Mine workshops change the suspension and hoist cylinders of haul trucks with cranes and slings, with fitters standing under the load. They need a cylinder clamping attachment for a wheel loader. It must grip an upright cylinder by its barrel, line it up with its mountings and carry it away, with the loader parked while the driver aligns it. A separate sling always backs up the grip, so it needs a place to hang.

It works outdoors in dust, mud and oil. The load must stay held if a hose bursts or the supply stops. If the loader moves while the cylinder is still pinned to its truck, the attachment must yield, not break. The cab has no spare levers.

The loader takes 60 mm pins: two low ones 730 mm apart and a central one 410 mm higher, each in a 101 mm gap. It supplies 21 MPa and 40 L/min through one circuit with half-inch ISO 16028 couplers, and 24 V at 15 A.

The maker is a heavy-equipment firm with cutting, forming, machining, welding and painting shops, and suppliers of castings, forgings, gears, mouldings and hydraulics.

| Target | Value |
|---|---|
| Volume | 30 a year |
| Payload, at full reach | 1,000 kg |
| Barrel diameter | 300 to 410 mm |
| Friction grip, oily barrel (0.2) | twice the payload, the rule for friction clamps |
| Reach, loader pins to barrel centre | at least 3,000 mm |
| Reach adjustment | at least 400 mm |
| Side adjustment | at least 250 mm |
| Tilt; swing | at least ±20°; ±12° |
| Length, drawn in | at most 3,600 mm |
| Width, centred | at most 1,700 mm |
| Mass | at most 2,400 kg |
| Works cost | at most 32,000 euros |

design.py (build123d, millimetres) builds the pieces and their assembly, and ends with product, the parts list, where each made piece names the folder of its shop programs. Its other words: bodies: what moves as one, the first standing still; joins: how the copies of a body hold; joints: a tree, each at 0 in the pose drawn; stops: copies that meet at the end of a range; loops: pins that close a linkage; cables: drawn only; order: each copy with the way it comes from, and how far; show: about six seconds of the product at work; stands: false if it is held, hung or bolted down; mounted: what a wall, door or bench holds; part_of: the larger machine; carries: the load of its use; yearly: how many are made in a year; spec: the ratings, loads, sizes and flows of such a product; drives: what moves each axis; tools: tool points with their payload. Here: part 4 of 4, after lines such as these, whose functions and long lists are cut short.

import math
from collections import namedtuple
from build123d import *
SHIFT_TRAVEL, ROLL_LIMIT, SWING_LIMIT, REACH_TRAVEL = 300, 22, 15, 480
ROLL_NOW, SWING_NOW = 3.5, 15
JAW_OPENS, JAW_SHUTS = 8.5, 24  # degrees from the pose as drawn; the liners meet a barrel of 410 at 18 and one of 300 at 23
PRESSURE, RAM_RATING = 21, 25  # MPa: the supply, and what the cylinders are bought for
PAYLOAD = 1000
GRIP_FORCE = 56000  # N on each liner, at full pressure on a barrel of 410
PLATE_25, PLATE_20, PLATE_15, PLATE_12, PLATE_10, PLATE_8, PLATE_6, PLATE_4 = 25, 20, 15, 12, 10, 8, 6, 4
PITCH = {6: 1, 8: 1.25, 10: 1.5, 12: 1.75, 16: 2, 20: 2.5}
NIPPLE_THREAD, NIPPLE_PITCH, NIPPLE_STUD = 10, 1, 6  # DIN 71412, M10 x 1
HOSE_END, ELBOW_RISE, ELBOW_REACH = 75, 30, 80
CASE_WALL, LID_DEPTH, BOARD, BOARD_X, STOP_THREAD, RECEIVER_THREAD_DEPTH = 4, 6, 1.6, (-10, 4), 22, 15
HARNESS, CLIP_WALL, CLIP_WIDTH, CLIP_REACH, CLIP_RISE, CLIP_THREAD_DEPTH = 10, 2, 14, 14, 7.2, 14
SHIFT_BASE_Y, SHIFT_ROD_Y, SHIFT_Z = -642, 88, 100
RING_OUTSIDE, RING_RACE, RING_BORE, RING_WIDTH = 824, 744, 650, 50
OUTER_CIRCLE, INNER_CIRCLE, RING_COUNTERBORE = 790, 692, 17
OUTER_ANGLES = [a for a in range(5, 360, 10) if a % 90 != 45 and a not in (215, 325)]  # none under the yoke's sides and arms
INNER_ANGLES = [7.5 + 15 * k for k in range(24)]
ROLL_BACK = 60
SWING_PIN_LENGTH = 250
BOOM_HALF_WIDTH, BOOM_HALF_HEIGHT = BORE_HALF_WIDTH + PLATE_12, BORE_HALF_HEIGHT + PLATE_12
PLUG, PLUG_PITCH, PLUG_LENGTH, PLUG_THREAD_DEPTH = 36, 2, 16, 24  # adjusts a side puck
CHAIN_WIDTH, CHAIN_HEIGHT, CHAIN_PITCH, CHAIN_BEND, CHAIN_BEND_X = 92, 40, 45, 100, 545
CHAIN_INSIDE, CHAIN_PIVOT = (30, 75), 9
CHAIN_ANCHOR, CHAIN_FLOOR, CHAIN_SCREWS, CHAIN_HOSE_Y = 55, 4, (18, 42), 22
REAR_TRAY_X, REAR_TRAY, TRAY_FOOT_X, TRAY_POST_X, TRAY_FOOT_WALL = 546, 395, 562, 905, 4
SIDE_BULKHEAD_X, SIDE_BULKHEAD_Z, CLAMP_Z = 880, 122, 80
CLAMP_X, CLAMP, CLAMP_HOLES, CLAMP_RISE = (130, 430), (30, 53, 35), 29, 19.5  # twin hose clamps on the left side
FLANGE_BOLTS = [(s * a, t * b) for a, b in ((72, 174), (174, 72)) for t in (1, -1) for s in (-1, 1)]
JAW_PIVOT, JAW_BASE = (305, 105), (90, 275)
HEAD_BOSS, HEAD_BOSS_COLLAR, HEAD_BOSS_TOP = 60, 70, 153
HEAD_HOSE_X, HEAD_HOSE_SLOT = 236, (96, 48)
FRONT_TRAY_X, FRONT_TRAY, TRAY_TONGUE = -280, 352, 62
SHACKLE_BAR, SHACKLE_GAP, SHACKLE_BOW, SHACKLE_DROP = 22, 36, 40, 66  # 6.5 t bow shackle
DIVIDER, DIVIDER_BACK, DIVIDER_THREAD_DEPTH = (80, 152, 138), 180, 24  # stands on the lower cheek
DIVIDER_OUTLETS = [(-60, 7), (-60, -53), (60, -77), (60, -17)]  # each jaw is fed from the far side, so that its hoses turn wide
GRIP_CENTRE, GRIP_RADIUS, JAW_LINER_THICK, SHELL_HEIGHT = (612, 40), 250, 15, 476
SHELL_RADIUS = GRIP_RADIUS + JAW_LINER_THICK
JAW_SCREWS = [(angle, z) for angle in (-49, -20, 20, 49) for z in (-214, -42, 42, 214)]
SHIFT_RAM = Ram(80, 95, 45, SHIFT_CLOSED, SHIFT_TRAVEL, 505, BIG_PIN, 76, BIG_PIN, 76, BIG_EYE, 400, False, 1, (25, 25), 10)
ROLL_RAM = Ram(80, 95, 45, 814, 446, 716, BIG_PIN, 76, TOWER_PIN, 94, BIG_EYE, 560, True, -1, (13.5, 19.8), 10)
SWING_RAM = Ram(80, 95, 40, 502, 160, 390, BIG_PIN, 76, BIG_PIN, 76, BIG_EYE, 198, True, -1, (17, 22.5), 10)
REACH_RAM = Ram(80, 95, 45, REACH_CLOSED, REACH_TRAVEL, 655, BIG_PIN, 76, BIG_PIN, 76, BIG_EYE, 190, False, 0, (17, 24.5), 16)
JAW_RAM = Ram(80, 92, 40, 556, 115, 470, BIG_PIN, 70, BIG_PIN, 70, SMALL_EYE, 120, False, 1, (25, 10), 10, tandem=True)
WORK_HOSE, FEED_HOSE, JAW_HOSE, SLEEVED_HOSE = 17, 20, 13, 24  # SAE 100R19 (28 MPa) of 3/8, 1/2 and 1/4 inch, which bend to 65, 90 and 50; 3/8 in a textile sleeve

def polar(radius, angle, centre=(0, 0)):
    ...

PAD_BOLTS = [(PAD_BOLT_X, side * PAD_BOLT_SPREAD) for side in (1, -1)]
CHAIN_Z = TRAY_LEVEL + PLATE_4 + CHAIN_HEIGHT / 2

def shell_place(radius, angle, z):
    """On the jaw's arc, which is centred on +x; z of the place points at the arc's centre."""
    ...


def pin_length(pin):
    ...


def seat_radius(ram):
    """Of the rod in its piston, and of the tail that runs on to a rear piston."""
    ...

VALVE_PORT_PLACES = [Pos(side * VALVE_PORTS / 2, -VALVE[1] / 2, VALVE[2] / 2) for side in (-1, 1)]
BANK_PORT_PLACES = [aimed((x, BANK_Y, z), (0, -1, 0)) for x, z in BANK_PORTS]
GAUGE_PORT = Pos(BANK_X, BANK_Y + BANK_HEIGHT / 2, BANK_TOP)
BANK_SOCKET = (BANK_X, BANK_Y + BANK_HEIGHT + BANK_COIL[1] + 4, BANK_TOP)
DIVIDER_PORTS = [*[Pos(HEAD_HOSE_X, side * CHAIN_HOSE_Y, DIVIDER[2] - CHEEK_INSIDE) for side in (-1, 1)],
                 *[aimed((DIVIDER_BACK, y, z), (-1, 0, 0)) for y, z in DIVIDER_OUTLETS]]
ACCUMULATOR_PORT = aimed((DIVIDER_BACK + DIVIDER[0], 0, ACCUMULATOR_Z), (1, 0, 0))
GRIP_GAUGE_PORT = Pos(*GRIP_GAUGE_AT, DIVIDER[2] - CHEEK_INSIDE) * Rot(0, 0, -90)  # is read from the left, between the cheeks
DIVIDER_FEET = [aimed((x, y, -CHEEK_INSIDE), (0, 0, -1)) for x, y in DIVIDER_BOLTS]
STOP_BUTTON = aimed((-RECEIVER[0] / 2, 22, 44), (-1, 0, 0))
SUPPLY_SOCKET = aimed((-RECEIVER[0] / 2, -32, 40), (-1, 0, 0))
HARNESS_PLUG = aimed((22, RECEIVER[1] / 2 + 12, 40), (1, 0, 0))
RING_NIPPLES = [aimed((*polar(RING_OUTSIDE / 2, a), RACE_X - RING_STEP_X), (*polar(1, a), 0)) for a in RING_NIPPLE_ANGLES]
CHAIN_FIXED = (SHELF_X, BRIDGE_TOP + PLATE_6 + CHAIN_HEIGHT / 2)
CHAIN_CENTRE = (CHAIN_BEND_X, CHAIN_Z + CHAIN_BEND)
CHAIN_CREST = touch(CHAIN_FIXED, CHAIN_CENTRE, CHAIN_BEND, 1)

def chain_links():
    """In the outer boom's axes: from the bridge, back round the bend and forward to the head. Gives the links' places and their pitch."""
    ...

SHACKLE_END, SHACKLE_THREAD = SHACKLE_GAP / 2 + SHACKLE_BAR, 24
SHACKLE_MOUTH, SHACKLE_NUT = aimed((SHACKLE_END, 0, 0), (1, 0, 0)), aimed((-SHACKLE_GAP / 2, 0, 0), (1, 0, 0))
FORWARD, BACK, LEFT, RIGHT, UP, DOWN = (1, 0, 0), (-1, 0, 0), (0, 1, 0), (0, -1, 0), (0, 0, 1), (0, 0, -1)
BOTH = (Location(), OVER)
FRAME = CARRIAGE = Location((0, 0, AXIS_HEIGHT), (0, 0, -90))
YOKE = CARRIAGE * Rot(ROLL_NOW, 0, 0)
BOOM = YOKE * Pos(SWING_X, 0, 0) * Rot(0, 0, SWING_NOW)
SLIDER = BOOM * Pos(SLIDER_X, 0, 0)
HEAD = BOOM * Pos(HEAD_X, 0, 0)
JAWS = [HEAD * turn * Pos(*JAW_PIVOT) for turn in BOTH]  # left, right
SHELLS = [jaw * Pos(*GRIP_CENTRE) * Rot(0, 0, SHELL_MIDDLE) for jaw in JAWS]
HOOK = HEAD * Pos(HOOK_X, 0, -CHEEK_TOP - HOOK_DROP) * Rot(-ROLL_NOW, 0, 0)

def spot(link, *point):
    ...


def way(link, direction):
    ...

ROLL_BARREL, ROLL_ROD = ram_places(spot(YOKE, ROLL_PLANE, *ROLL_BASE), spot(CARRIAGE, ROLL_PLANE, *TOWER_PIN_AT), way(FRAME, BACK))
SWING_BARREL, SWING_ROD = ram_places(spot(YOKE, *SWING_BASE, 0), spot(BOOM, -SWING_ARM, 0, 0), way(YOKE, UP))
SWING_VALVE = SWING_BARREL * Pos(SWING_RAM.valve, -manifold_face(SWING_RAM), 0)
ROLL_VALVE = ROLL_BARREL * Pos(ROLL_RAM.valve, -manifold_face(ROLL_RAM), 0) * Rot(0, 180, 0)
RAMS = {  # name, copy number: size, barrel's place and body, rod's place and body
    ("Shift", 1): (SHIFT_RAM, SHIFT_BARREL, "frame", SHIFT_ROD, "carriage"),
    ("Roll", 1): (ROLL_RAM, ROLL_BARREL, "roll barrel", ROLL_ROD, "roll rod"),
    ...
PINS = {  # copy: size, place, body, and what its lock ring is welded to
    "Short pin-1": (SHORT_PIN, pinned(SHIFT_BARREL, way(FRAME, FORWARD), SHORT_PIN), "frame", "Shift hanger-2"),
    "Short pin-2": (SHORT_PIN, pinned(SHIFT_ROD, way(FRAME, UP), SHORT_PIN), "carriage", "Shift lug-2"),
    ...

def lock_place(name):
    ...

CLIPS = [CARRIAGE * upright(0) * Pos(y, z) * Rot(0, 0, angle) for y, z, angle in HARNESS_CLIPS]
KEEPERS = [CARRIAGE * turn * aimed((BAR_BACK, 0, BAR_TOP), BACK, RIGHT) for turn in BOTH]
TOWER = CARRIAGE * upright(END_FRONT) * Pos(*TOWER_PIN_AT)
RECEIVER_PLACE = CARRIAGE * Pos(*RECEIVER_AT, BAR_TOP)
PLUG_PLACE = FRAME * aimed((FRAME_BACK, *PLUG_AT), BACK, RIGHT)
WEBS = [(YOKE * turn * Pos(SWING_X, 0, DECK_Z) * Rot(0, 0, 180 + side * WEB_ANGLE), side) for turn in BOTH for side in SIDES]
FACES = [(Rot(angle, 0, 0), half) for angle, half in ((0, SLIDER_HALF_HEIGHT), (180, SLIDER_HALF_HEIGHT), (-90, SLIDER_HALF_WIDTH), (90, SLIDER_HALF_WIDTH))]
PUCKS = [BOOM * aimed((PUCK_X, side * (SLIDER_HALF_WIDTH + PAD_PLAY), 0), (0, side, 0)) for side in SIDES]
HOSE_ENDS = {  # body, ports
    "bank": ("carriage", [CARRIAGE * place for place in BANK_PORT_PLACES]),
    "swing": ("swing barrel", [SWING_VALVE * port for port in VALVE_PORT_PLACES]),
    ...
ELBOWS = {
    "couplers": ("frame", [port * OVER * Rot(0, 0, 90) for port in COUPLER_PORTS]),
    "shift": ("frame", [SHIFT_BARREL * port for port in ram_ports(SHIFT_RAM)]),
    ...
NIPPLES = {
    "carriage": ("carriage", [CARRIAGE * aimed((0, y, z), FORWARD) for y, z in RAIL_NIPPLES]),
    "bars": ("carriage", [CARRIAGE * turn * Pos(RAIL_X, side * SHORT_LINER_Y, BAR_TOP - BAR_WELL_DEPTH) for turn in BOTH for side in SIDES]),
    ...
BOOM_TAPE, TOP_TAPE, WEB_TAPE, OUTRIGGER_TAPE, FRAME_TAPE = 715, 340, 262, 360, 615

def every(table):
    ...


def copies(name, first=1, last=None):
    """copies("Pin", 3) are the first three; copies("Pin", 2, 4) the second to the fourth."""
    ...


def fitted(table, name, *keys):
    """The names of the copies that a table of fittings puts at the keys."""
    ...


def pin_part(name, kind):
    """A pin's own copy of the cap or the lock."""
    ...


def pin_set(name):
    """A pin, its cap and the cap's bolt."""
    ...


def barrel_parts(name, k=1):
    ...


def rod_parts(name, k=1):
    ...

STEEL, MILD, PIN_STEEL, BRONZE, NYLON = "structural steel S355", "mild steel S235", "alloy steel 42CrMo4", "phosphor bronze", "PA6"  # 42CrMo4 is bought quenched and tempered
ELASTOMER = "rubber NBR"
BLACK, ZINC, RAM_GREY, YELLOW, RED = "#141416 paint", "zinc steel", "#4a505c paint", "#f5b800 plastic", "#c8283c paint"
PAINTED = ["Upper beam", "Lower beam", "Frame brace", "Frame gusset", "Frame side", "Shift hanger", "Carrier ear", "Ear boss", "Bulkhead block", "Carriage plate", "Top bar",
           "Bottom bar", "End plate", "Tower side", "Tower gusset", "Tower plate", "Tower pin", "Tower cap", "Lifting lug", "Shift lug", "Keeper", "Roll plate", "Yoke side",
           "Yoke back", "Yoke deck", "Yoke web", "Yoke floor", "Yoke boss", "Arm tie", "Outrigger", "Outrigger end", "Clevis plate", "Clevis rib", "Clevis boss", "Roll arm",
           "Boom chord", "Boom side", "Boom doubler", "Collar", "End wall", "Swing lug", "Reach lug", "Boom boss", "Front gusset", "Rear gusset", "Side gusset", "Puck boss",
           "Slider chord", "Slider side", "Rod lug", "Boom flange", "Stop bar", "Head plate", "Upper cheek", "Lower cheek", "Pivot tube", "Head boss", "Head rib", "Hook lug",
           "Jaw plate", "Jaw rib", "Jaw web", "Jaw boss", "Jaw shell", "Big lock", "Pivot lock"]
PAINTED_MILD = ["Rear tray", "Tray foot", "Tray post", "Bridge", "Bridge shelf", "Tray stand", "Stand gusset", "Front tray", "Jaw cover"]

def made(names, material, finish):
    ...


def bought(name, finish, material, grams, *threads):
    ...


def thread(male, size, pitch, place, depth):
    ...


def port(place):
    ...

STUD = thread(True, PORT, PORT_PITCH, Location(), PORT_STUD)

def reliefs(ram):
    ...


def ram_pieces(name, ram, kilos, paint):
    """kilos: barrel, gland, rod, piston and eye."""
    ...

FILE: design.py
SLEWING_RING = f"four-point ball slewing ring {RING_OUTSIDE} x {RING_BORE} x 64, no teeth, lip seals, drilled to order"
HOOK_SET = "swivel hook 5 t with latch on a bow shackle 6.5 t"
# The set's transmitter is carried by the driver
RADIO = ("radio set: receiver 24 V 3 W, IP67, with ten proportional valve drivers of 2 A, stop relay, 10 A fuse and keyed sockets, "
         "and its paired transmitter with five proportional levers, a stop and an enabling key for opening the jaws")
CHAIN = f"nylon drag chain {CHAIN_INSIDE[0]} x {CHAIN_INSIDE[1]}, bend radius {CHAIN_BEND}, {len(chain_links()[0])} links with end brackets"
COUNTERBALANCE = f"dual counterbalance valve, 40 L/min, flange mounted, relieving at {reliefs(ROLL_RAM)} (roll), {reliefs(SWING_RAM)} (swing)"
PIECES = {
    **made(["Rail"], STEEL, "#55524e paint"),
    **made(PAINTED, STEEL, BLACK),
    **made(PAINTED_MILD, MILD, BLACK),
    **made(["Short pin", "Reach pin", "Long pin", "Slider pin", "Pivot pin", "Base pin", "Rod pin", "Swing pin"], PIN_STEEL, ZINC),
    **made(["Big cap", "Pivot cap", "Liner shim", "Mouth shim", "Tail shim", "Swing shim", "Jaw shim", "Pad insert"], MILD, ZINC),
    **made(["Front liner", "Middle liner", "Short liner", "Swing bush", "Jaw bush"], BRONZE, "bronze"),
    **made(["Mouth pad", "Tail pad", "Puck"], NYLON, "#1f5aa8 plastic"),
    **made(["Jaw liner"], ELASTOMER, "#e6dcae plastic"),
    **ram_pieces("Shift", SHIFT_RAM, (12.6, 2, 5.4, 1, 1.6), BLACK),
    **ram_pieces("Roll", ROLL_RAM, (13.7, 2.6, 8.2, 1, 1.9), BLACK),
    **ram_pieces("Swing", SWING_RAM, (8.2, 2.6, 3.6, 1, 1.6), RAM_GREY),
    **ram_pieces("Telescope", REACH_RAM, (15.4, 1.4, 7.3, 1, 1.6), RAM_GREY),
    **ram_pieces("Grip", JAW_RAM, (10.9, 1.4, 3.1, 1.1, 1), RAM_GREY),
    "Inner ring": bought(SLEWING_RING, "blackened steel", PIN_STEEL, 33000),
    "Outer ring": bought(SLEWING_RING, "blackened steel", PIN_STEEL, 34500,
                         *[thread(False, 16, PITCH[16], Pos(*polar(OUTER_CIRCLE / 2, a), RING_WIDTH), RING_WIDTH) for a in OUTER_ANGLES],
                         *[thread(False, NIPPLE_THREAD, NIPPLE_PITCH, place, 9) for place in RING_NIPPLES]),
    "Ball row": bought(SLEWING_RING, "chrome", "bearing steel 100Cr6", 3200),
    "Front seal": bought(SLEWING_RING, "black rubber", "rubber NBR", 110),
    "Rear seal": bought(SLEWING_RING, "black rubber", "rubber NBR", 110),
    "Valve bank": bought("load-sensing proportional valve bank, 5 sections with spools that vent both ports in neutral, 24 V coils of 30 W, relief at 21 MPa, "
                         "a pressure limiter at each port, filter, unloader and a check valve in the return", "dark grey paint", "cast iron", 23000,
                         *[port(place) for place in (*BANK_PORT_PLACES, GAUGE_PORT)]),
    "Holding valve": bought(COUNTERBALANCE, ZINC, "steel C45", 3600, *[port(place) for place in VALVE_PORT_PLACES]),
    "Valve cap": bought(COUNTERBALANCE, "#e8502a plastic", "PP", 10),
    "Flow divider": bought("manifold with flow divider and combiner 50:50, pilot check, grip relief and bleed valve, 25 MPa", "#202124 paint", "aluminium 7075-T6", 4700,
                           *[port(place) for place in (*DIVIDER_PORTS, ACCUMULATOR_PORT, GRIP_GAUGE_PORT)],
                           *[thread(False, 10, PITCH[10], place, DIVIDER_THREAD_DEPTH) for place in DIVIDER_FEET]),
    "Accumulator": bought("diaphragm accumulator 0.32 L, 25 MPa", BLACK, STEEL, 1700, STUD),
    "Pressure gauge": bought("pressure gauge 63 mm, glycerine filled, 0 to 40 MPa", "stainless steel", "stainless steel 304", 250, STUD),
    "Coupler": bought("flat-face quick coupler ISO 16028, 1/2 inch, male", ZINC, "steel C45", 300, STUD),
    "Return coupler": bought("flat-face quick coupler ISO 16028, 1/2 inch, female", ZINC, "steel C45", 420, STUD),
    "Hose end": bought("crimped hose end, straight, with M18 x 1.5 adapter", ZINC, "steel C45", 170, STUD),
    "Hose elbow": bought("crimped hose end, 90 degrees, with M18 x 1.5 adapter", ZINC, "steel C45", 230, STUD),
    "Hose clamp": bought("twin hose clamp DIN 3015-3, size 2, 17 mm, on a weld plate", "black plastic", MILD, 180),
    "Grease nipple": bought("grease nipple DIN 71412 M10 x 1 with red cap", "#e03028 plastic", "steel C45", 10, thread(True, NIPPLE_THREAD, NIPPLE_PITCH, Location(), NIPPLE_STUD)),
    "Puck plug": bought("socket screw plug DIN 906 M36 x 2", "blackened steel", "steel C45", 100, thread(True, PLUG, PLUG_PITCH, Pos(0, 0, PLUG_LENGTH), PLUG_LENGTH)),
    "Receiver case": bought(RADIO, "#202226 plastic", "PA6-GF30", 330, thread(False, STOP_THREAD, 1.5, STOP_BUTTON, CASE_WALL)),
    "Receiver lid": bought(RADIO, "#202226 plastic", "PA6-GF30", 60),
    "Radio board": bought(RADIO, "green plastic", "FR4", 40),
    "Driver board": bought(RADIO, "green plastic", "FR4", 110),
    "Stop button": bought("emergency stop button 22 mm, IP67, 24 V 10 A, two normally closed contacts", "red plastic", "PA6", 60, thread(True, STOP_THREAD, 1.5, Location(), 22)),
    "Cable clip": bought("cushioned P-clip DIN 3016 for 10 mm cable", "black plastic", MILD, 10),
    "Supply plug": bought("keyed flange plug, 2 poles, 24 V 25 A, IP67", "black plastic", "PA6-GF30", 60),
    "Chain loop": bought(CHAIN, "#26272b plastic", "PA6-GF30", 1450),
    "Chain run": bought(CHAIN, "#34353a plastic", "PA6-GF30", 1350),
    "Shackle": bought(HOOK_SET, "#3c3c3a paint", PIN_STEEL, 1240, thread(False, SHACKLE_THREAD, 3, SHACKLE_NUT, SHACKLE_BAR)),
    "Shackle pin": bought("shackle pin 25 mm, 6.5 t, moused with wire", "#3c3c3a paint", PIN_STEEL, 430, thread(True, SHACKLE_THREAD, 3, SHACKLE_NUT * Pos(0, 0, 3), SHACKLE_BAR + 7)),
    "Hook swivel": bought(HOOK_SET, RED, PIN_STEEL, 2380),
    "Hook": bought(HOOK_SET, RED, PIN_STEEL, 2700),
    "Hook latch": bought(HOOK_SET, ZINC, "spring steel", 50),
    **{f"{name} tape": bought(f"reflective tape 50 x {length}, self-adhesive", YELLOW, "PVC", length / 40)
       for name, length in (("Boom", BOOM_TAPE), ("Top", TOP_TAPE), ("Web", WEB_TAPE), ("Outrigger", OUTRIGGER_TAPE), ("Frame", FRAME_TAPE))},
    **{name: {"bought": standard, "finish": ZINC} for name, standard in {
        "Tower screw": "ISO4762 M12x30", "Row screw": "ISO4762 M12x40", "Row washer": "ISO7089 M12", "Bar screw": "ISO10642 M12x45", "Keeper screw": "ISO10642 M12x35",
        "Keeper bolt": "ISO4017 M16x50", "Bank screw": "ISO4762 M10x120", "Small screw": "ISO4762 M6x16", "Inner ring screw": "ISO4762 M16x55",
        "Outer ring bolt": "ISO4762 M16x60", "Ring washer": "ISO7089 M16", "Cross bolt": "ISO4017 M12x130", "Cross nut": "ISO7040 M12",
        "Pad bolt": "ISO4017 M16x50", "Pad nut": "ISO4035 M16", "Tail screw": "ISO10642 M10x25", "Liner screw": "ISO10642 M10x25",
        "Dowel": "ISO2338 16x36", "Flange bolt": "ISO4017 M20x70", "Flange washer": "ISO7089 M20", "Flange nut": "ISO7040 M20",
        "Divider screw": "ISO4762 M10x45", "Jaw screw": "ISO10642 M12x45", "Jaw washer": "ISO7089 M12", "Jaw nut": "ISO7040 M12", "Cap bolt": "ISO4017 M12x25",
        "Valve screw": "ISO4762 M8x45", "Short screw": "ISO4762 M6x12"}.items()},
}
for dark in ("Jaw screw", "Outer ring bolt", "Ring washer"):
    PIECES[dark]["finish"] = "blackened steel"
for tapped_plate in ("Boom doubler", "Collar"):
    PIECES[tapped_plate]["threads"] = [thread(False, 16, PITCH[16], Pos(x, y, PLATE_15), PLATE_15) for x, y in PAD_BOLTS]


# ---------------------------------------------------------------- order of assembly
def put(names, link, *moves):
    """A step; each move is (direction in the link's axes, distance), from the piece's place outward."""
    names = [names] if isinstance(names, str) else names
    if len(moves) == 1:
        return {"put": names, "from": way(link, moves[0][0]), "travel": moves[0][1]}
    return {"put": names, "path": [way(link, direction) * distance for direction, distance in moves]}


def first(*names):
    return {"put": list(names)}


def group(name, *steps):
    return {"group": name, "steps": list(steps)}


def screwed(table, name, *keys):
    """Each fitting goes in along its own port."""
    places = dict(zip(fitted(table, name, *table), every(table)))
    return [put(copy, places[copy], (UP, 20)) for copy in fitted(table, name, *keys)]


def lock_steps(*names):
    """Each ring slides along the mandrel to its fork."""
    return [put(pin_part(name, "lock"), lock_place(name), (UP, 20)) for name in names]


def pin_steps(name, *way_in):
    """way_in: further moves of the pin, where it can't come straight; cap and bolt mirror them on their side."""
    (pin, place, *_), up = PINS[name], way(PINS[name][1], UP)
    mirrored = [move - up * 2 * move.dot(up) for move in way_in]
    paths = ([up * (pin_length(pin) + 3), *way_in], [up * -10, *mirrored], [up * -28, *mirrored])
    return [*[{"put": [copy], "path": path} for copy, path in zip(pin_set(name), paths)], *screwed(NIPPLES, "Grease nipple", name)]


def ram_steps(name, k=1):
    return [first(*barrel_parts(name, k), *rod_parts(name, k)), *screwed(NIPPLES, "Grease nipple", ((name, k), "barrel"), ((name, k), "rod"))]


def valve_steps(k, place, key):
    return [put([f"Holding valve-{k}", f"Valve cap-{k}"], place, (RIGHT, 60)), put(copies("Valve screw", 4 * k - 3, 4 * k), place, (RIGHT, 50)),
            *screwed(HOSE_ENDS, "Hose end", key), *screwed(ELBOWS, "Hose elbow", key)]


def ring_steps(name, lift):
    """Those behind the yoke's brackets come in from above and below, and are torqued with a short bit."""
    def between(*spans):
        return [f"{name}-{k}" for k, angle in enumerate(OUTER_ANGLES, 1) if any(start < angle < end for start, end in spans)]
    return [put(between((45, 135)), YOKE, (FORWARD, lift), (UP, 200)), put(between((300, 315)), YOKE, (FORWARD, lift + 6), (RIGHT, 100), (DOWN, 200)),
            put(between((225, 300)), YOKE, (FORWARD, lift), (DOWN, 200)), put(between((0, 45), (135, 225), (315, 360)), YOKE, (FORWARD, 500))]


def flange_steps(name, direction, distance):
    """The lowest come from below, the rest from the side; those beside the boom pass in front of the cylinders' bosses."""
    return [put(copy, HEAD, (direction, distance + (JAW_BASE[0] + HEAD_BOSS / 2) * (abs(y) > abs(z))), (DOWN if z < -abs(y) else LEFT if y > 0 else RIGHT, 420))
            for copy, (y, z) in zip(copies(name, 8), FLANGE_BOLTS)]


def outlet_steps():
    """The ends on the divider's back go on once it stands in the head; they come from the side, in front of the cylinders' bosses."""
    sides = [LEFT if y > 0 else RIGHT for y, _ in DIVIDER_OUTLETS]
    return [put(copy, HEAD, (BACK, 15), (side, 40), (FORWARD, 50), (side, 300)) for copy, side in zip(fitted(HOSE_ENDS, "Hose end", "divider")[2:], sides)]


def jaw_copies(name, k, each):
    return copies(name, each * (k - 1) + 1, each * k)


NUT_WAYS = [[], [(-130, 0, 0), (0, 200, 0)], [(-60, -40, 0), (-300, 0, 0)], []]


def jaw_group(k):
    jaw, shell = JAWS[k - 1], SHELLS[k - 1]
    (top, bottom), (upper, lower), bosses = (jaw_copies(name, k, 2) for name in ("Jaw plate", "Jaw rib", "Jaw boss"))
    steps = [first(f"Jaw shell-{k}"), put([upper, lower], shell, (FORWARD, 400)), put(f"Jaw web-{k}", jaw, (RIGHT, 100)),
             put(bottom, jaw, (DOWN, 100)), put(top, jaw, (UP, 100)),
             put(bosses[0], jaw, (UP, 150)), put(bosses[1], jaw, (DOWN, 150)), put(f"Jaw cover-{k}", jaw, (LEFT, 100)), *lock_steps(f"Pivot pin-{k}", f"Rod pin-{k}"),
             put(f"Jaw liner-{k}", shell, (BACK, 150))]
    for column in range(4):
        place = shell * shell_place(GRIP_RADIUS, JAW_SCREWS[4 * column][0], 0)
        screws, washers, nuts = (jaw_copies(name, k, 16)[4 * column:4 * column + 4] for name in ("Jaw screw", "Jaw washer", "Jaw nut"))
        steps.append(put(screws, place, (UP, 55)))
        for names, lift in ((washers, 23), (nuts, 20)):  # the middle rows are reached between the ribs
            steps += [put(names[::3], place, (DOWN, lift)), {"put": names[1:3], "path": [way(place, DOWN) * lift, *[way(jaw, move) for move in NUT_WAYS[column]]]}]
    return group(f"jaw {k}", *steps)


ORDER = [
    # Lugs and bosses are welded on mandrels. Each weldment is machined and painted before any loose piece goes on it. The back frame is welded on its stand.
    first("Lower beam-1"), put("Frame side-1", FRAME, (LEFT, 50)), put("Frame side-2", FRAME, (RIGHT, 50)),
    put(copies("Frame brace", 2) + copies("Frame gusset", 2), FRAME, (BACK, 100)),
    put("Upper beam-1", FRAME, (UP, 160)), put("Shift hanger-2", FRAME, (FORWARD, 120)), put("Shift hanger-1", FRAME, (FORWARD, 50)), *lock_steps("Short pin-1"),
    put("Rail-1", FRAME, (UP, 50)), put("Rail-2", FRAME, (DOWN, 50)), put([*copies("Carrier ear", 6), "Bulkhead block-1"], FRAME, (BACK, 100)),
    put(copies("Ear boss", 6), FRAME, (BACK, 110)),
    put("Frame tape-1", FRAME, (LEFT, 20)), put("Frame tape-2", FRAME, (RIGHT, 20)),
    put(["Coupler-1", "Return coupler-1"], FRAME, (BACK, 20)), *screwed(ELBOWS, "Hose elbow", "couplers"),
    put("Supply plug-1", FRAME, (BACK, 30)), put(copies("Short screw", 2), FRAME, (BACK, 20)),
    group("shift cylinder", *ram_steps("Shift"), *screwed(ELBOWS, "Hose elbow", "shift")),
    put("@shift cylinder", FRAME, (LEFT, 130), (FORWARD, 200)), *pin_steps("Short pin-1"),
    # The carriage is welded, lined and hung on the rails; the keepers close it.
    group("carriage", first("Carriage plate-1"), put("Top bar-1", CARRIAGE, (UP, 50)), put(["Bottom bar-1", *copies("Shift lug", 2)], CARRIAGE, (BACK, 50)),
          *lock_steps("Short pin-2"), put("End plate-1", CARRIAGE, (RIGHT, 50)), put("Tower side-1", CARRIAGE, (LEFT, 50)), put("Tower gusset-1", CARRIAGE, (FORWARD, 100)),
          put("Tower plate-1", CARRIAGE, (LEFT, 50)), put(["Tower pin-1", *copies("Lifting lug", 2)], CARRIAGE, (FORWARD, 160)),
          put(copies("Front liner", 4) + copies("Middle liner", 2), CARRIAGE, (BACK, 120)), put(copies("Liner screw", 4), CARRIAGE, (BACK, 120)),
          put(copies("Row washer", 20), CARRIAGE, (FORWARD, 20)), put(copies("Row screw", 20), CARRIAGE, (FORWARD, 45)),
          put(copies("Liner shim", 4), CARRIAGE, (BACK, 100)), put(copies("Short liner", 4), CARRIAGE, (BACK, 100)),
          put(copies("Bar screw", 4), CARRIAGE, (UP, 50)), put(copies("Bar screw", 5, 8), CARRIAGE, (DOWN, 50)),
          put("Valve bank-1", CARRIAGE, (BACK, 50)), put(copies("Bank screw", 4), CARRIAGE, (BACK, 125)), put("Pressure gauge-1", CARRIAGE, (UP, 20)),
          *screwed(HOSE_ENDS, "Hose end", "bank"), *screwed(NIPPLES, "Grease nipple", "carriage", "bars"),
          put(["Receiver case-1", "Receiver lid-1", "Radio board-1", "Driver board-1"], CARRIAGE, (UP, 60)), put(copies("Small screw", 2), CARRIAGE, (UP, 20)),
          put("Stop button-1", CARRIAGE, (BACK, 30)), put(copies("Cable clip", 2), CARRIAGE, (FORWARD, 20)), put(copies("Short screw", 5, 6), CARRIAGE, (FORWARD, 20))),
    put("@carriage", FRAME, (FORWARD, 200)), *pin_steps("Short pin-2", way(FRAME, RIGHT) * SHIFT_ROD_Y, way(FRAME, BACK) * 300),
    *[step for k, place in enumerate(KEEPERS, 1) for step in (
        group(f"keeper {k}", first(f"Keeper-{k}"), *[put(copies(name, 2 * k + 3, 2 * k + 4), place, (DOWN, 20)) for name in ("Liner shim", "Short liner")],
              put(copies("Keeper screw", 4 * k - 3, 4 * k), place, (UP, 40)), *screwed(NIPPLES, "Grease nipple", ("keeper", k))),
        put(f"@keeper {k}", place, (UP, 30)), put(copies("Keeper bolt", 8 * k - 7, 8 * k), place, (UP, 55)))],
    # The slewing ring and the yoke.
    put(["Inner ring-1", "Outer ring-1", "Ball row-1", "Front seal-1", "Rear seal-1"], CARRIAGE, (FORWARD, 60)),
    put(copies("Inner ring screw", len(INNER_ANGLES)), CARRIAGE, (FORWARD, 80)), *screwed(NIPPLES, "Grease nipple", "ring"),
    group("yoke", first("Roll plate-1"), put(copies("Yoke side", 2), YOKE, (FORWARD, 50)), put(copies("Yoke back", 2), YOKE, (FORWARD, 50)),
          put(["Outrigger-1", "Clevis plate-1"], YOKE, (FORWARD, 200)), put("Yoke deck-1", YOKE, (UP, 50)), put("Yoke deck-2", YOKE, (DOWN, 50)),
          put("Yoke boss-1", YOKE, (UP, 130)), put("Yoke boss-2", YOKE, (DOWN, 130)),
          put(copies("Yoke web", 2), YOKE, (DOWN, 140)), put(copies("Yoke web", 3, 4), YOKE, (UP, 140)),
          put("Yoke floor-1", YOKE, (DOWN, 70)), put("Yoke floor-2", YOKE, (UP, 70)), put("Arm tie-1", YOKE, (UP, 40)), put("Arm tie-2", YOKE, (DOWN, 50)),
          put("Outrigger end-1", YOKE, (FORWARD, 200)), put("Clevis rib-1", YOKE, (LEFT, 200)),
          put("Clevis boss-1", YOKE, (UP, 90)), put("Clevis boss-2", YOKE, (DOWN, 82), (FORWARD, 120)),
          put("Roll arm-1", YOKE, (LEFT, 50)), put("Roll arm-2", YOKE, (LEFT, 50)), *lock_steps("Short pin-3", "Long pin-1"),
          *[put(f"Web tape-{k}", place, ((0, side, 0), 20)) for k, (place, side) in enumerate(WEBS, 1)],
          put("Outrigger tape-1", YOKE, (FORWARD, 20)), put("Outrigger tape-2", YOKE, (RIGHT, 20))),
    put("@yoke", YOKE, (FORWARD, 60)), *ring_steps("Ring washer", 10), *ring_steps("Outer ring bolt", 63),
    group("roll cylinder", *ram_steps("Roll"), *valve_steps(1, ROLL_VALVE, "roll")),
    {**put("@roll cylinder", YOKE, (FORWARD, 150)), "turn": {"at": ROLL_ROD.position, "axis": way(FRAME, FORWARD), "angle": 10}}, *pin_steps("Short pin-3"),
    put("Tower cap-1", TOWER, (UP, 20)), put(copies("Tower screw", 3), TOWER, (UP, 35)),
    # The inner boom takes its cylinder and slides into the outer boom; the mouth pads close it.
    group("inner boom", first("Slider chord-2"), put(copies("Rod lug", 2), BOOM, (UP, 50)), put("Clevis boss-3", BOOM, (LEFT, 90)), put("Clevis boss-4", BOOM, (RIGHT, 90)),
          *lock_steps("Slider pin-1"),
          put("Slider chord-1", BOOM, (UP, 50)), put("Slider side-1", BOOM, (LEFT, 50)), put("Slider side-2", BOOM, (RIGHT, 50)),
          put("Boom flange-1", BOOM, (FORWARD, 50)), put("Stop bar-1", BOOM, (UP, 100)), put(copies("Dowel", 2), BOOM, (FORWARD, 30)),
          *[step for k, (face, _) in enumerate(FACES, 1) for step in (
              put(f"Tail shim-{k}", BOOM * face, (UP, 20)), put(f"Tail pad-{k}", BOOM * face, (UP, 20)), put(copies("Tail screw", 4 * k - 3, 4 * k), BOOM * face, (UP, 30)))],
          group("telescope cylinder", *ram_steps("Telescope"), *screwed(ELBOWS, "Hose elbow", "telescope")),
          put("@telescope cylinder", BOOM, (BACK, 720)), *pin_steps("Slider pin-1")),
    group("boom", first("Boom chord-2"), put("End wall-1", BOOM, (UP, 50)), put(copies("Reach lug", 2), BOOM, (UP, 50)), put(copies("Swing lug", 2), BOOM, (BACK, 50)),
          *lock_steps("Reach pin-1", "Short pin-4"),
          put("Boom side-1", BOOM, (LEFT, 50)), put("Boom side-2", BOOM, (RIGHT, 50)), put("Boom chord-1", BOOM, (UP, 50)),
          put(["Boom doubler-1", "Boom boss-1"], BOOM, (UP, 50)), put(["Boom doubler-2", "Boom boss-2"], BOOM, (DOWN, 50)),
          put(["Front gusset-1", "Rear gusset-1", *copies("Side gusset", 2)], BOOM, (UP, 120)), put(["Front gusset-2", "Rear gusset-2", *copies("Side gusset", 3, 4)], BOOM, (DOWN, 120)),
          put(["Collar-1", "Puck boss-1", *copies("Hose clamp", 2)], BOOM, (LEFT, 50)), put(["Collar-2", "Puck boss-2"], BOOM, (RIGHT, 50)), put("Bulkhead block-2", BOOM, (LEFT, 50)),
          put(["Tray foot-1", "Tray post-1"], BOOM, (UP, 50)), put("Rear tray-1", BOOM, (UP, 50)), put("Bridge-1", BOOM, (UP, 150)), put("Bridge shelf-1", BOOM, (UP, 30)),
          put("Bulkhead block-3", BOOM, (UP, 30)), put("Swing bush-1", BOOM, (UP, 100)), put("Swing bush-2", BOOM, (DOWN, 100)),
          put("Boom tape-1", BOOM, (LEFT, 20)), put("Boom tape-2", BOOM, (RIGHT, 20)), put("Top tape-1", BOOM, (UP, 20)), *screwed(NIPPLES, "Grease nipple", "boom", "pads"),
          *screwed(HOSE_ENDS, "Hose end", "side", "bridge"), *screwed(ELBOWS, "Hose elbow", "side", "bridge"),
          put("@inner boom", BOOM, (FORWARD, 1150)), *pin_steps("Reach pin-1"),
          *[step for k, (face, _) in enumerate(FACES, 1) for step in (
              group(f"pad {k}", first(f"Mouth pad-{k}"), put(copies("Pad insert", 2 * k - 1, 2 * k), BOOM * face, (UP, 20))),
              put(f"@pad {k}", BOOM * face, (FORWARD, 110), (UP, 60)), put(f"Mouth shim-{k}", BOOM * face, (FORWARD, 110), (UP, 60)),
              put(copies("Pad nut", 2 * k - 1, 2 * k), BOOM * face, (UP, 53), (FORWARD, 200)),
              put(copies("Pad bolt", 2 * k - 1, 2 * k), BOOM * face, (UP, 53), (FORWARD, 200)))],
          *[step for k, place in enumerate(PUCKS, 1) for step in (put(f"Puck-{k}", place, (UP, 60)), put(f"Puck plug-{k}", place, (UP, 32)))]),
    put("@boom", BOOM, (FORWARD, 420)),
    *[step for k, turn in enumerate(BOTH, 1) for step in (
        put(f"Swing shim-{k}", YOKE * turn, (FORWARD, 130)), put(f"Swing pin-{k}", YOKE * turn, (UP, SWING_PIN_LENGTH + 5)),
        put(f"Cross bolt-{k}", YOKE * turn, (RIGHT, 135)), put(f"Cross nut-{k}", YOKE * turn, (LEFT, 20)))],
    group("swing cylinder", *ram_steps("Swing"), *valve_steps(2, SWING_VALVE, "swing")),
    {**put("@swing cylinder", SWING_ROD * Rot(0, 0, 18), (BACK, 650)), "turn": {"at": SWING_ROD.position, "axis": way(YOKE, UP), "angle": 18}},
    *pin_steps("Long pin-1"), *pin_steps("Short pin-4", way(YOKE, UP) * 400),
    # The head, the jaws, the hook and the chain.
    group("head", first("Head plate-1"), put(["Upper cheek-1", "Lower cheek-1"], HEAD, (FORWARD, 50)), put(copies("Pivot tube", 2), HEAD, (UP, 290)),
          put(["Head rib-1", "Head rib-4"], HEAD, (LEFT, 140)), put(["Head rib-2", "Head rib-3"], HEAD, (RIGHT, 140)),
          put(copies("Head boss", 2), HEAD, (UP, 130)), put([*copies("Head boss", 3, 4), "Hook lug-1"], HEAD, (DOWN, 130)), put("Tray stand-1", HEAD, (UP, 50)),
          put(copies("Stand gusset", 2), HEAD, (FORWARD, 30)), put("Front tray-1", HEAD, (UP, 30)), *lock_steps("Base pin-1", "Base pin-2"),
          put(copies("Jaw bush", 2), HEAD, (UP, 70)), put(copies("Jaw bush", 3, 4), HEAD, (DOWN, 70)), *screwed(NIPPLES, "Grease nipple", "pivots"),
          group("divider", first("Flow divider-1"), put("Pressure gauge-2", HEAD, (UP, 20)), *screwed(HOSE_ENDS, "Hose end", "divider")[:2]),
          put("@divider", HEAD, (LEFT, 420)), put(copies("Divider screw", 3), HEAD, (DOWN, 50)), *outlet_steps(), put("Accumulator-1", HEAD, (FORWARD, 140))),
    put("@head", HEAD, (FORWARD, 60)), *flange_steps("Flange bolt", BACK, 75), *flange_steps("Flange washer", FORWARD, 32), *flange_steps("Flange nut", FORWARD, 29),
    put(["Shackle-1", "Hook swivel-1", "Hook-1", "Hook latch-1"], HOOK, (DOWN, 70)), put("Shackle pin-1", HOOK, (FORWARD, 90)),
    *[step for k, side in enumerate(("left", "right"), 1) for step in (
        jaw_group(k), put(f"@jaw {k}", JAWS[k - 1], (FORWARD, 200)), put(jaw_copies("Jaw shim", k, 2), JAWS[k - 1], (LEFT, 150)), *pin_steps(f"Pivot pin-{k}"),
        group(f"{side} cylinder", *ram_steps("Grip", k), *screwed(ELBOWS, "Hose elbow", side)), put(f"@{side} cylinder", JAWS[k - 1], (LEFT, 400)),
        *pin_steps(f"Base pin-{k}"), *pin_steps(f"Rod pin-{k}"))],
    {"put": ["Chain loop-1", "Chain run-1"], "in_place": "threaded"},  # laid into its trays link by link
    put(copies("Short screw", 3, 4) + copies("Small screw", 3, 4), BOOM, (UP, 20)),
]


# ---------------------------------------------------------------- joins: MAG welds (vees along the booms, fillets elsewhere), pressed bushes and dowels, stuck tapes
def seams(name, *others, how="weld"):
    return [[name, other, how] for other in others]


def each(names, *others, how="weld"):
    return [join for name in names for join in seams(name, *others, how=how)]


def paired(names, others, how="weld"):
    return [[name, other, how] for name, other in zip(names, others)]


JOINS = [
    *each(copies("Frame side", 2), "Upper beam-1", "Lower beam-1"), *paired(copies("Rail", 2), ["Upper beam-1", "Lower beam-1"]),
    *paired(copies("Frame brace", 2), copies("Frame side", 2)), *paired(copies("Frame brace", 2), ["Carrier ear-1", "Carrier ear-4"]),
    *paired(copies("Frame gusset", 2), copies("Frame side", 2)), *each(copies("Frame gusset", 2), "Lower beam-1"), *paired(copies("Ear boss", 6), copies("Carrier ear", 6)),
    *[[pin_part(name, "lock"), fork, "weld"] for name, (*_, fork) in PINS.items()],
    *each(copies("Shift hanger", 2), "Frame side-2", "Upper beam-1"), *each(copies("Carrier ear", 6), "Upper beam-1", "Lower beam-1"), *seams("Bulkhead block-1", "Upper beam-1"),
    *seams("Carriage plate-1", "Top bar-1", "Bottom bar-1", "End plate-1", "Tower side-1", *copies("Lifting lug", 2), *copies("Shift lug", 2)),
    *each(["End plate-1", "Tower side-1"], "Top bar-1", "Bottom bar-1"), *each(copies("Lifting lug", 2), "Top bar-1"),
    *seams("Tower gusset-1", "Top bar-1", "Tower side-1"), *seams("Tower plate-1", "Tower side-1", "Tower pin-1"),
    *seams("Roll plate-1", *copies("Yoke side", 2), "Outrigger-1", "Outrigger end-1", "Clevis plate-1"), *each(copies("Yoke back", 2), *copies("Yoke side", 2)),
    *each(copies("Yoke deck", 2), *copies("Yoke side", 2)), *paired(copies("Yoke deck", 2), copies("Yoke back", 2)), *paired(copies("Yoke deck", 2), copies("Yoke boss", 2)),
    *each(copies("Yoke web", 2), "Yoke deck-1", "Yoke boss-1"), *each(copies("Yoke web", 3, 4), "Yoke deck-2", "Yoke boss-2"),
    *paired(copies("Yoke web", 4), ["Yoke side-2", "Yoke side-1", "Yoke side-1", "Yoke side-2"]), *seams("Outrigger-1", "Yoke side-2", "Outrigger end-1"),
    *seams("Outrigger end-1", "Clevis plate-1", "Clevis boss-1"), *seams("Clevis plate-1", "Clevis boss-2"), *each(copies("Roll arm", 2), "Yoke side-1"),
    *[join for k in (1, 2) for join in seams(f"Yoke floor-{k}", f"Yoke back-{k}", f"Yoke boss-{k}", *copies("Yoke web", 2 * k - 1, 2 * k))],
    *seams("Clevis rib-1", "Outrigger end-1", "Clevis plate-1", *copies("Clevis boss", 2)), *each(copies("Arm tie", 2), "Roll plate-1", "Yoke side-1", "Yoke back-2"),
    *each(copies("Boom side", 2), *copies("Boom chord", 2), "End wall-1"), *seams("End wall-1", *copies("Boom chord", 2), *copies("Swing lug", 2), *copies("Reach lug", 2)),
    *each(copies("Reach lug", 2), "Boom chord-2"), *paired(copies("Boom doubler", 2), copies("Boom chord", 2)), *paired(copies("Collar", 2), copies("Boom side", 2)),
    *each(copies("Collar", 2), *copies("Boom doubler", 2)), *paired(copies("Puck boss", 2), copies("Boom side", 2)),

    *[join for k in (1, 2) for join in (*each([f"Front gusset-{k}", f"Rear gusset-{k}", *copies("Side gusset", 2 * k - 1, 2 * k)], f"Boom chord-{k}", f"Boom boss-{k}"),
                                        *seams(f"Boom boss-{k}", f"Boom chord-{k}"))],
    *each(copies("Hose clamp", 2), "Boom side-1"), *seams("Bulkhead block-2", "Collar-1"), *seams("Tray foot-1", "Boom chord-1", "Rear tray-1"),
    *seams("Tray post-1", "Boom doubler-1", "Rear tray-1"), *seams("Bridge-1", "Boom doubler-1", "Bridge shelf-1"), *seams("Bulkhead block-3", "Bridge shelf-1"),
    *each(copies("Slider chord", 2), *copies("Slider side", 2)), *each(copies("Rod lug", 2), *copies("Slider chord", 2)), *paired(copies("Clevis boss", 3, 4), copies("Rod lug", 2)),
    *seams("Boom flange-1", *copies("Slider chord", 2), *copies("Slider side", 2)), *seams("Stop bar-1", "Slider chord-1", "Boom flange-1"),
    *each(["Upper cheek-1", "Lower cheek-1"], "Head plate-1", *copies("Pivot tube", 2)), *seams("Upper cheek-1", *copies("Head boss", 2), "Tray stand-1", *copies("Stand gusset", 2)),
    *each(copies("Head rib", 2), "Head plate-1", "Upper cheek-1"), *each(copies("Head rib", 3, 4), "Head plate-1", "Lower cheek-1"),
    *paired(copies("Head rib", 4), copies("Head boss", 4)), *seams("Lower cheek-1", *copies("Head boss", 3, 4), "Hook lug-1"),
    *seams("Tray stand-1", "Front tray-1", *copies("Stand gusset", 2)),
    *[join for k in (1, 2) for join in (*each([*jaw_copies("Jaw plate", k, 2), *jaw_copies("Jaw rib", k, 2)], f"Jaw shell-{k}", f"Jaw web-{k}", f"Jaw cover-{k}"),
                                        *paired(jaw_copies("Jaw boss", k, 2), jaw_copies("Jaw plate", k, 2)), *paired(jaw_copies("Jaw boss", k, 2), jaw_copies("Jaw rib", k, 2)))],
    *paired(copies("Swing bush", 2), copies("Boom boss", 2), "press"), *paired(copies("Jaw bush", 4), ["Pivot tube-1", "Pivot tube-2", "Pivot tube-2", "Pivot tube-1"], "press"),
    *each(copies("Dowel", 2), "Boom flange-1", how="press"),
    *paired(copies("Frame tape", 2), copies("Frame side", 2), "glue"), *paired(copies("Web tape", 4), copies("Yoke web", 4), "glue"),
    *paired(copies("Outrigger tape", 2), ["Outrigger-1", "Outrigger end-1"], "glue"), *paired(copies("Boom tape", 2), copies("Boom side", 2), "glue"),
    *seams("Top tape-1", "Boom chord-1", how="glue"),
]


# ---------------------------------------------------------------- bodies
def counted(**counts):
    return [copy for name, count in counts.items() for copy in copies(name.replace("_", " "), count)]


def jaw_body(k):
    counts = {"Jaw plate": 2, "Jaw rib": 2, "Jaw web": 1, "Jaw cover": 1, "Jaw boss": 2, "Jaw shell": 1, "Jaw liner": 1, "Jaw screw": 16, "Jaw washer": 16, "Jaw nut": 16, "Jaw shim": 2}
    return [copy for name, count in counts.items() for copy in jaw_copies(name, k, count)]


BODIES = {
    "frame": [],
    "carriage": counted(Carriage_plate=1, Top_bar=1, Bottom_bar=1, End_plate=1, Tower_side=1, Tower_gusset=1, Tower_plate=1, Tower_pin=1, Tower_cap=1, Tower_screw=3, Lifting_lug=2,
                        Shift_lug=2, Front_liner=4, Middle_liner=2, Liner_screw=4, Row_washer=20, Row_screw=20, Short_liner=8, Bar_screw=8, Keeper=2, Keeper_screw=8,
                        Keeper_bolt=16, Valve_bank=1, Bank_screw=4, Pressure_gauge=1, Receiver_case=1, Receiver_lid=1, Radio_board=1, Driver_board=1, Stop_button=1,
                        Cable_clip=2, Inner_ring=1, Front_seal=1, Inner_ring_screw=len(INNER_ANGLES), Small_screw=2, Liner_shim=8) + copies("Short screw", 5, 6),
    "yoke": counted(Outer_ring=1, Ball_row=1, Rear_seal=1, Outer_ring_bolt=len(OUTER_ANGLES), Roll_plate=1, Yoke_side=2, Yoke_back=2, Yoke_deck=2, Yoke_web=4, Web_tape=4,
                    Yoke_boss=2, Swing_pin=2, Cross_bolt=2, Cross_nut=2, Outrigger=1, Outrigger_end=1, Clevis_plate=1, Clevis_boss=2, Roll_arm=2, Yoke_floor=2,
                    Arm_tie=2, Outrigger_tape=2, Ring_washer=len(OUTER_ANGLES), Swing_shim=2, Clevis_rib=1),
    "outer boom": counted(Boom_chord=2, Boom_side=2, Boom_doubler=2, Collar=2, End_wall=1, Swing_lug=2, Reach_lug=2, Boom_boss=2, Swing_bush=2, Front_gusset=2, Rear_gusset=2,
                          Side_gusset=4, Puck_boss=2, Puck=2, Puck_plug=2, Mouth_pad=4, Pad_nut=8, Pad_bolt=8, Boom_tape=2, Hose_clamp=2, Rear_tray=1, Tray_foot=1, Tray_post=1,
                          Bridge=1, Bridge_shelf=1, Chain_loop=1, Top_tape=1, Mouth_shim=4, Pad_insert=8) + copies("Bulkhead block", 2, 3) + copies("Short screw", 3, 4),
    "inner boom": counted(Slider_chord=2, Slider_side=2, Rod_lug=2, Boom_flange=1, Stop_bar=1, Tail_pad=4, Tail_screw=16, Dowel=2, Head_plate=1, Flange_bolt=8, Flange_washer=8,
                          Flange_nut=8, Upper_cheek=1, Lower_cheek=1, Pivot_tube=2, Jaw_bush=4, Head_boss=4, Hook_lug=1, Tray_stand=1, Stand_gusset=2, Front_tray=1, Flow_divider=1,
                          Divider_screw=3, Accumulator=1, Chain_run=1, Tail_shim=4, Head_rib=4) + copies("Clevis boss", 3, 4) + copies("Small screw", 3, 4) + ["Pressure gauge-2"],
    "left jaw": jaw_body(1),
    "right jaw": jaw_body(2),
    "hook": counted(Shackle=1, Shackle_pin=1, Hook_swivel=1, Hook=1, Hook_latch=1),
    "roll barrel": ["Holding valve-1", "Valve cap-1", *copies("Valve screw", 4)],
    "swing barrel": ["Holding valve-2", "Valve cap-2", *copies("Valve screw", 5, 8)],
    **{name: [] for name in ("roll rod", "swing rod", "left barrel", "left rod", "right barrel", "right rod")},
}
for key, (_, _, barrel_body, _, rod_body) in RAMS.items():
    BODIES[barrel_body] += barrel_parts(*key)
    BODIES[rod_body] += rod_parts(*key)
for pin_name, (_, _, pin_body, _) in PINS.items():
    BODIES[pin_body] += [*pin_set(pin_name), pin_part(pin_name, "lock")]
for fittings, fitting in ((HOSE_ENDS, "Hose end"), (ELBOWS, "Hose elbow"), (NIPPLES, "Grease nipple")):
    for key, (fitting_body, _) in fittings.items():
        BODIES[fitting_body] += fitted(fittings, fitting, key)


# ---------------------------------------------------------------- joints and drives
def joint(name, kind, on, moves, place, axis, span=None, **more):
    return {"name": name, "type": kind, "on": on, "moves": moves, "at": place.position, "axis": way(place, axis), **({"range": span} if span else {}), **more}


def strut(name, key, on):
    """A cylinder between two links swings on its base pin, and its rod slides."""
    ram, barrel, barrel_body, rod, rod_body = RAMS[key]
    out = (rod.position - barrel.position).length - ram.closed
    return [joint(f"{name} cylinder", "hinge", on, barrel_body, barrel, UP), joint(f"{name} stroke", "slide", barrel_body, rod_body, rod, FORWARD, [-out, ram.stroke - out])]


def drive(name, key, lever=None, pulls=True):
    """Rated on the weaker side that works and at the shortest lever (m), peak on the stronger; each side at the supply's pressure, or its own limit.
    The counterbalance valves are the brake."""
    ram = RAMS[key][0]
    bore = math.pi / 4 * ram.bore ** 2
    face = 2 * bore - math.pi * seat_radius(ram) ** 2 if ram.tandem else bore
    push, pull = (min(PRESSURE, limit) * area * (lever or 1) for limit, area in zip(ram.relief, (face, face - math.pi / 4 * ram.rod ** 2)))
    speed = ram.flow * 1e6 / 60 / face
    return {"joint": name, "by": [barrel_parts(*key)[0], rod_parts(*key)[0]], "rated": round(min(push, pull) if pulls else push), "peak": round(max(push, pull)),
            "speed": round(math.degrees(speed / 1000 / lever) if lever else speed), "brake": True}


# ---------------------------------------------------------------- hoses and wires
def end(key, k):
    body, places = HOSE_ENDS[key]
    return body, spot(places[k], 0, 0, HOSE_END), way(places[k], UP)


def elbow_end(key, k):
    body, places = ELBOWS[key]
    return body, spot(places[k], ELBOW_REACH, 0, ELBOW_RISE), way(places[k], FORWARD)


HOSE_CARRIERS = {"frame": FRAME, "carriage": CARRIAGE, "yoke": YOKE, "roll barrel": ROLL_VALVE, "outer boom": BOOM, "inner boom": HEAD}


def via(body, *points):
    return [(body, spot(HOSE_CARRIERS[body], *point), None) for point in points]


def hose(d, *stations, finish="black rubber"):
    """From one fitting to another, in a fair curve through points that the links carry."""
    stations = [s for station in stations for s in (station if isinstance(station, list) else [station])]
    points = [point for _, point, _ in stations]
    path = Edge.make_spline(points, [stations[0][2], -stations[-1][2]], scale=False)
    return {"d": d, "finish": finish, "through": [[body, point, path.tangent_at(point)] for body, point, _ in stations]}


def along_boom(k, *ends):
    """Through the clamps on the boom's left side, between a point behind them and one ahead."""
    clamped = [(x + side * CLAMP[0] / 2, BOOM_HALF_WIDTH + CLAMP_RISE, CLAMP_Z + (k - 0.5) * CLAMP_HOLES) for x in CLAMP_X for side in (-1, 1)]
    return via("outer boom", ends[0], *clamped, ends[1])


def through_chain(k):
    """Round the chain's bend, along its trays, and down through the head's upper cheek."""
    y = (2 * k - 1) * CHAIN_HOSE_Y
    bend = [CHAIN_FIXED, (CHAIN_FIXED[0] - 40, CHAIN_FIXED[1] + 6), CHAIN_CREST, *[polar(CHAIN_BEND, a, CHAIN_CENTRE) for a in range(90, 271, 15)], (CHAIN_BEND_X + 30, CHAIN_Z)]
    dive = [polar(CHAIN_BEND, a, (HEAD_HOSE_X - CHAIN_BEND, CHAIN_Z - CHAIN_BEND)) for a in range(90, -1, -15)]
    return [*via("outer boom", *[(x, y, z) for x, z in (*bend, (REAR_TRAY_X + REAR_TRAY, CHAIN_Z))]),
            *via("inner boom", *[(x, y, z) for x, z in ((FRONT_TRAY_X, CHAIN_Z), (dive[0][0] - 40, CHAIN_Z), *dive)])]


def through_clips():
    return [("carriage", spot(place, 0, side * CLIP_WIDTH / 2, CLIP_RISE), None) for place in CLIPS for side in (1, -1)]


CABLES = [
    # Pressure and return, each in a loop that takes up the side shift.
    hose(FEED_HOSE, elbow_end("couplers", 0), via("frame", (-139, 1, 227), (-162, -109, 169)),
         via("carriage", (-161, -92, -186), (-134, 57, -253), (-69, 202, -249)), end("bank", 10)),
    hose(FEED_HOSE, elbow_end("couplers", 1), via("frame", (-138, -3, 253), (-160, -147, 177)),
         via("carriage", (-164, -142, -189), (-153, 40, -268), (-120, 188, -251)), end("bank", 11)),
    # Side shift.
    hose(WORK_HOSE, end("bank", 0), via("carriage", (-60, 120, -211), (-78, -206, -239)), via("frame", (-77, -508, -171), (-71, -506, -94)), elbow_end("shift", 0)),
    hose(WORK_HOSE, end("bank", 1), via("carriage", (-108, 120, -207), (-112, -209, -241)), via("frame", (-115, -480, -179), (-113, -475, -82)), elbow_end("shift", 1)),
    # Roll; these and the next six pass through the slewing ring.
    hose(WORK_HOSE, end("bank", 2), via("carriage", (-51, 204, -111), (12, 133, -67)), via("yoke", (154, 119, -123), (236, 196, -124)),
         via("roll barrel", (82, -174, 122)), elbow_end("roll", 0)),
    hose(WORK_HOSE, end("bank", 3), via("carriage", (-73, 155, -124), (-7, 103, -72)), via("yoke", (167, 113, -109), (222, 230, -99)),
         via("roll barrel", (204, -151, 62)), elbow_end("roll", 1)),
    # Swing.
    hose(WORK_HOSE, end("bank", 4), via("carriage", (-57, 125, -75), (1, -21, -18)),
         via("yoke", (72, -126, 64), (152, -267, 128), (104, -415, 194), (152, -570, 270), (246, -567, 276), (298, -484, 226)), end("swing", 0)),
    hose(WORK_HOSE, end("bank", 5), via("carriage", (-78, 178, -54), (31, -22, -4)),
         via("yoke", (114, -180, 127), (132, -291, 156), (114, -395, 208), (203, -508, 265), (297, -473, 274), (320, -392, 247)), end("swing", 1)),
    # Telescope, through the slot in the boom's end wall.
    hose(WORK_HOSE, end("bank", 6), via("carriage", (-39, 171, -31), (11, 74, 4)), via("yoke", (96, 19, 62), (164, 5, 96)),
         via("outer boom", (-102, 2, 91)), elbow_end("telescope", 0)),
    hose(WORK_HOSE, end("bank", 7), via("carriage", (-85, 152, -38), (-10, 33, -4)), via("yoke", (82, -18, 58), (161, -30, 100)),
         via("outer boom", (-94, -37, 94)), elbow_end("telescope", 1)),
    # Grip: along the boom, up to the bridge, through the chain to the divider, and from there to each jaw.
    hose(WORK_HOSE, end("bank", 8), via("carriage", (-51, 203, -7), (15, 117, 10)), via("yoke", (173, 182, 133), (261, 217, 97)),
         along_boom(0, (-17, 197, 69), (625, 184, 79)), end("side", 0)),
    hose(WORK_HOSE, end("bank", 9), via("carriage", (-73, 144, -7), (0, 101, 17)), via("yoke", (132, 162, 164), (278, 236, 134)),
         along_boom(1, (-19, 203, 102), (669, 204, 104)), end("side", 1)),
    hose(SLEEVED_HOSE, elbow_end("side", 0), via("outer boom", (949, 303, 285), (952, 224, 427), (937, 102, 501)), elbow_end("bridge", 0)),
    hose(SLEEVED_HOSE, elbow_end("side", 1), via("outer boom", (931, 363, 232), (921, 282, 375), (928, 220, 419)), elbow_end("bridge", 1)),
    *[hose(SLEEVED_HOSE, end("bridge", k), through_chain(k), end("divider", k)) for k in (0, 1)],
    hose(JAW_HOSE, end("divider", 2), via("inner boom", (59, -45, 9), (27, 1, 13), (33, 78, 17), (80, 137, 20)), elbow_end("left", 0)),
    hose(JAW_HOSE, end("divider", 3), via("inner boom", (53, -40, -49), (24, 24, -38), (53, 112, -27), (113, 156, -22)), elbow_end("left", 1)),
    hose(JAW_HOSE, end("divider", 4), via("inner boom", (57, 44, -74), (26, -5, -63), (35, -80, -43), (80, -136, -27)), elbow_end("right", 0)),
    hose(JAW_HOSE, end("divider", 5), via("inner boom", (53, 40, -16), (24, -23, -9), (54, -112, 7), (113, -156, 17)), elbow_end("right", 1)),
]
# Oil: 21 MPa and 40 L/min from the loader's auxiliary circuit, through the male coupler to the valve bank's inlet, and back through the female one.
#   The check valve in the return keeps the pump off the bank's tank gallery if the loader's lever is thrown the wrong way.
#   Sections 1 to 5 work shift, roll, swing, telescope and grip, each through two hoses and the counterbalance valves on its cylinder.
#   These valves hold the load, and are the overload relief: pushed from outside, as when the loader moves with the load still pinned in its truck, a cylinder gives way
#   at its "relief" pressures, and the oil leaves through the centred spool. That is 68 kN on roll, 85 kN on swing and telescope, 126 kN on shift and 236 kN on grip.
#   The bank's limiters hold the pump to the same figures. Rolled 22 degrees at full reach, the payload asks 51 kN of the swing cylinder, which gives 79.
#   The telescope pulls 72 kN; with the payload at full reach its greased pads drag 20 to 26 kN, and dry ones 47 to 62.
#   The divider shares the grip's oil between the jaws. Its pilot check shuts the accumulator in with the cap ends, which keeps the grip with the supply off;
#   the head's gauge shows that pressure.
#   The grip's tandem cylinders are sized for an oily barrel, which is always slung from the hook as well. They open the jaws at their rod ends' lower pressure.
# 24 V from a 15 A fuse on the loader: supply plug, 2 x 1.5 mm2 lead, the receiver's fuse, the stop button and the stop relay, then its drivers (2 A each).
#   The harness (14 x 0.75 mm2, three of them the return, a keyed plug at each end) takes these to the ten section coils and the unloader's coil, 1.25 A each.
#   Each of the transmitter's five levers works one section; the jaws open only while its enabling key is held as well.
#   The stop button, the transmitter's stop or a lost radio link cuts all coils. There are no encoders, sensors or fans: the driver sets each axis by eye.
CABLES += [
    hose(9, ("frame", spot(PLUG_PLACE, 0, 31, 16), way(PLUG_PLACE, LEFT)), via("frame", (-244, 172, 452)), via("carriage", (-347, 156, 584), (-200, 148, 618)),
         ("carriage", spot(RECEIVER_PLACE * SUPPLY_SOCKET, 0, 0, 18), way(CARRIAGE, BACK))),
    hose(HARNESS, ("carriage", spot(RECEIVER_PLACE * HARNESS_PLUG, 0, 0, 24), way(CARRIAGE, FORWARD)), via("carriage", (41, 219, 536)), through_clips(),
         via("carriage", (27, 429, 282), (-57, 478, 253)), ("carriage", spot(CARRIAGE, *BANK_SOCKET), way(CARRIAGE, UP))),
]

product = {
    "name": "Wheel loader cylinder clamping attachment",
    "yearly": 30,
    "pieces": PIECES,
    "bodies": BODIES,
    "joins": JOINS,
    "joints": [
        joint("shift", "slide", "frame", "carriage", CARRIAGE, LEFT, [-SHIFT_TRAVEL / 2, SHIFT_TRAVEL / 2]),
        joint("roll", "hinge", "carriage", "yoke", YOKE * Pos(ROLL_BACK / 2, 0, 0), FORWARD, [-ROLL_LIMIT - ROLL_NOW, ROLL_LIMIT - ROLL_NOW]),
        joint("swing", "hinge", "yoke", "outer boom", BOOM, UP, [-SWING_LIMIT - SWING_NOW, SWING_LIMIT - SWING_NOW]),
        joint("telescope", "slide", "outer boom", "inner boom", SLIDER, FORWARD, [-REACH_TRAVEL, 0]),
        joint("left grip", "hinge", "inner boom", "left jaw", JAWS[0], DOWN, [-JAW_OPENS, JAW_SHUTS]),
        joint("right grip", "hinge", "inner boom", "right jaw", JAWS[1], DOWN, [-JAW_OPENS, JAW_SHUTS]),
        joint("hook", "hinge", "inner boom", "hook", HOOK, FORWARD, slack=True),
        *strut("roll", ("Roll", 1), "yoke"), *strut("swing", ("Swing", 1), "yoke"), *strut("left", ("Grip", 1), "inner boom"), *strut("right", ("Grip", 2), "inner boom"),
    ],
    "loops": [{"between": [RAMS[key][4], body], "at": RAMS[key][3].position, "axis": way(RAMS[key][3], UP)}
              for key, body in ((("Roll", 1), "carriage"), (("Swing", 1), "outer boom"), (("Grip", 1), "left jaw"), (("Grip", 2), "right jaw"))],
    "stops": [{"joint": "shift", "at": -SHIFT_TRAVEL / 2, "between": ["Shift piston-1", "Shift barrel-1"]},
              {"joint": "shift", "at": SHIFT_TRAVEL / 2, "between": ["Shift piston-1", "Shift gland-1"]},
              {"joint": "telescope", "at": -REACH_TRAVEL, "between": ["Stop bar-1", "Boom chord-1"]},
              {"joint": "telescope", "at": 0, "between": ["Telescope piston-1", "Telescope gland-1"]}],
    "drives": [drive("shift", ("Shift", 1)), drive("roll", ("Roll", 1), 0.48), drive("swing", ("Swing", 1), 0.285),
               drive("telescope", ("Telescope", 1)), drive("left grip", ("Grip", 1), 0.153, pulls=False), drive("right grip", ("Grip", 2), 0.153, pulls=False)],
    "tools": [{"on": "Head plate-1", "at": spot(HEAD, JAW_PIVOT[0] + GRIP_CENTRE[0] - 15, 0, 0), "payload_kg": PAYLOAD}],
    "carries": [{"on": ["Jaw liner-1", "Jaw liner-2"], "newtons": PAYLOAD * 9.81}, {"on": ["Hook-1"], "newtons": PAYLOAD * 9.81}],  # the hook is the second hold on the same load
    "cables": CABLES,
    "order": ORDER,
    "show": [
        {"move": {"swing": -SWING_NOW, "roll": -ROLL_NOW, "hook": ROLL_NOW, "telescope": -REACH_TRAVEL, "left grip": -8, "right grip": -8}, "seconds": 1.2},
        {"move": {"shift": -140, "swing": -24}, "seconds": 0.9},
        {"move": {"telescope": -40}, "seconds": 0.9},
        {"move": {"left grip": 21, "right grip": 21}, "seconds": 0.8},
        {"move": {"telescope": -REACH_TRAVEL, "swing": -SWING_NOW, "shift": 140}, "seconds": 1.1},
        {"move": {"roll": -24, "hook": 24}, "seconds": 0.7},
        {"move": {"roll": 16, "hook": -16}, "seconds": 1},
    ],
    "stands": False,
    "mounted": copies("Carrier ear", 6),
    "part_of": "wheel loader",
    "spec": {"grams": 2092000, "volts": 24, "watts": 200,
             "loads": [{"on": f"Jaw shell-{k}", "newtons": GRIP_FORCE, "way": way(shell, FORWARD), "at": spot(shell, SHELL_RADIUS, 0, 0)} for k, shell in enumerate(SHELLS, 1)]},
}
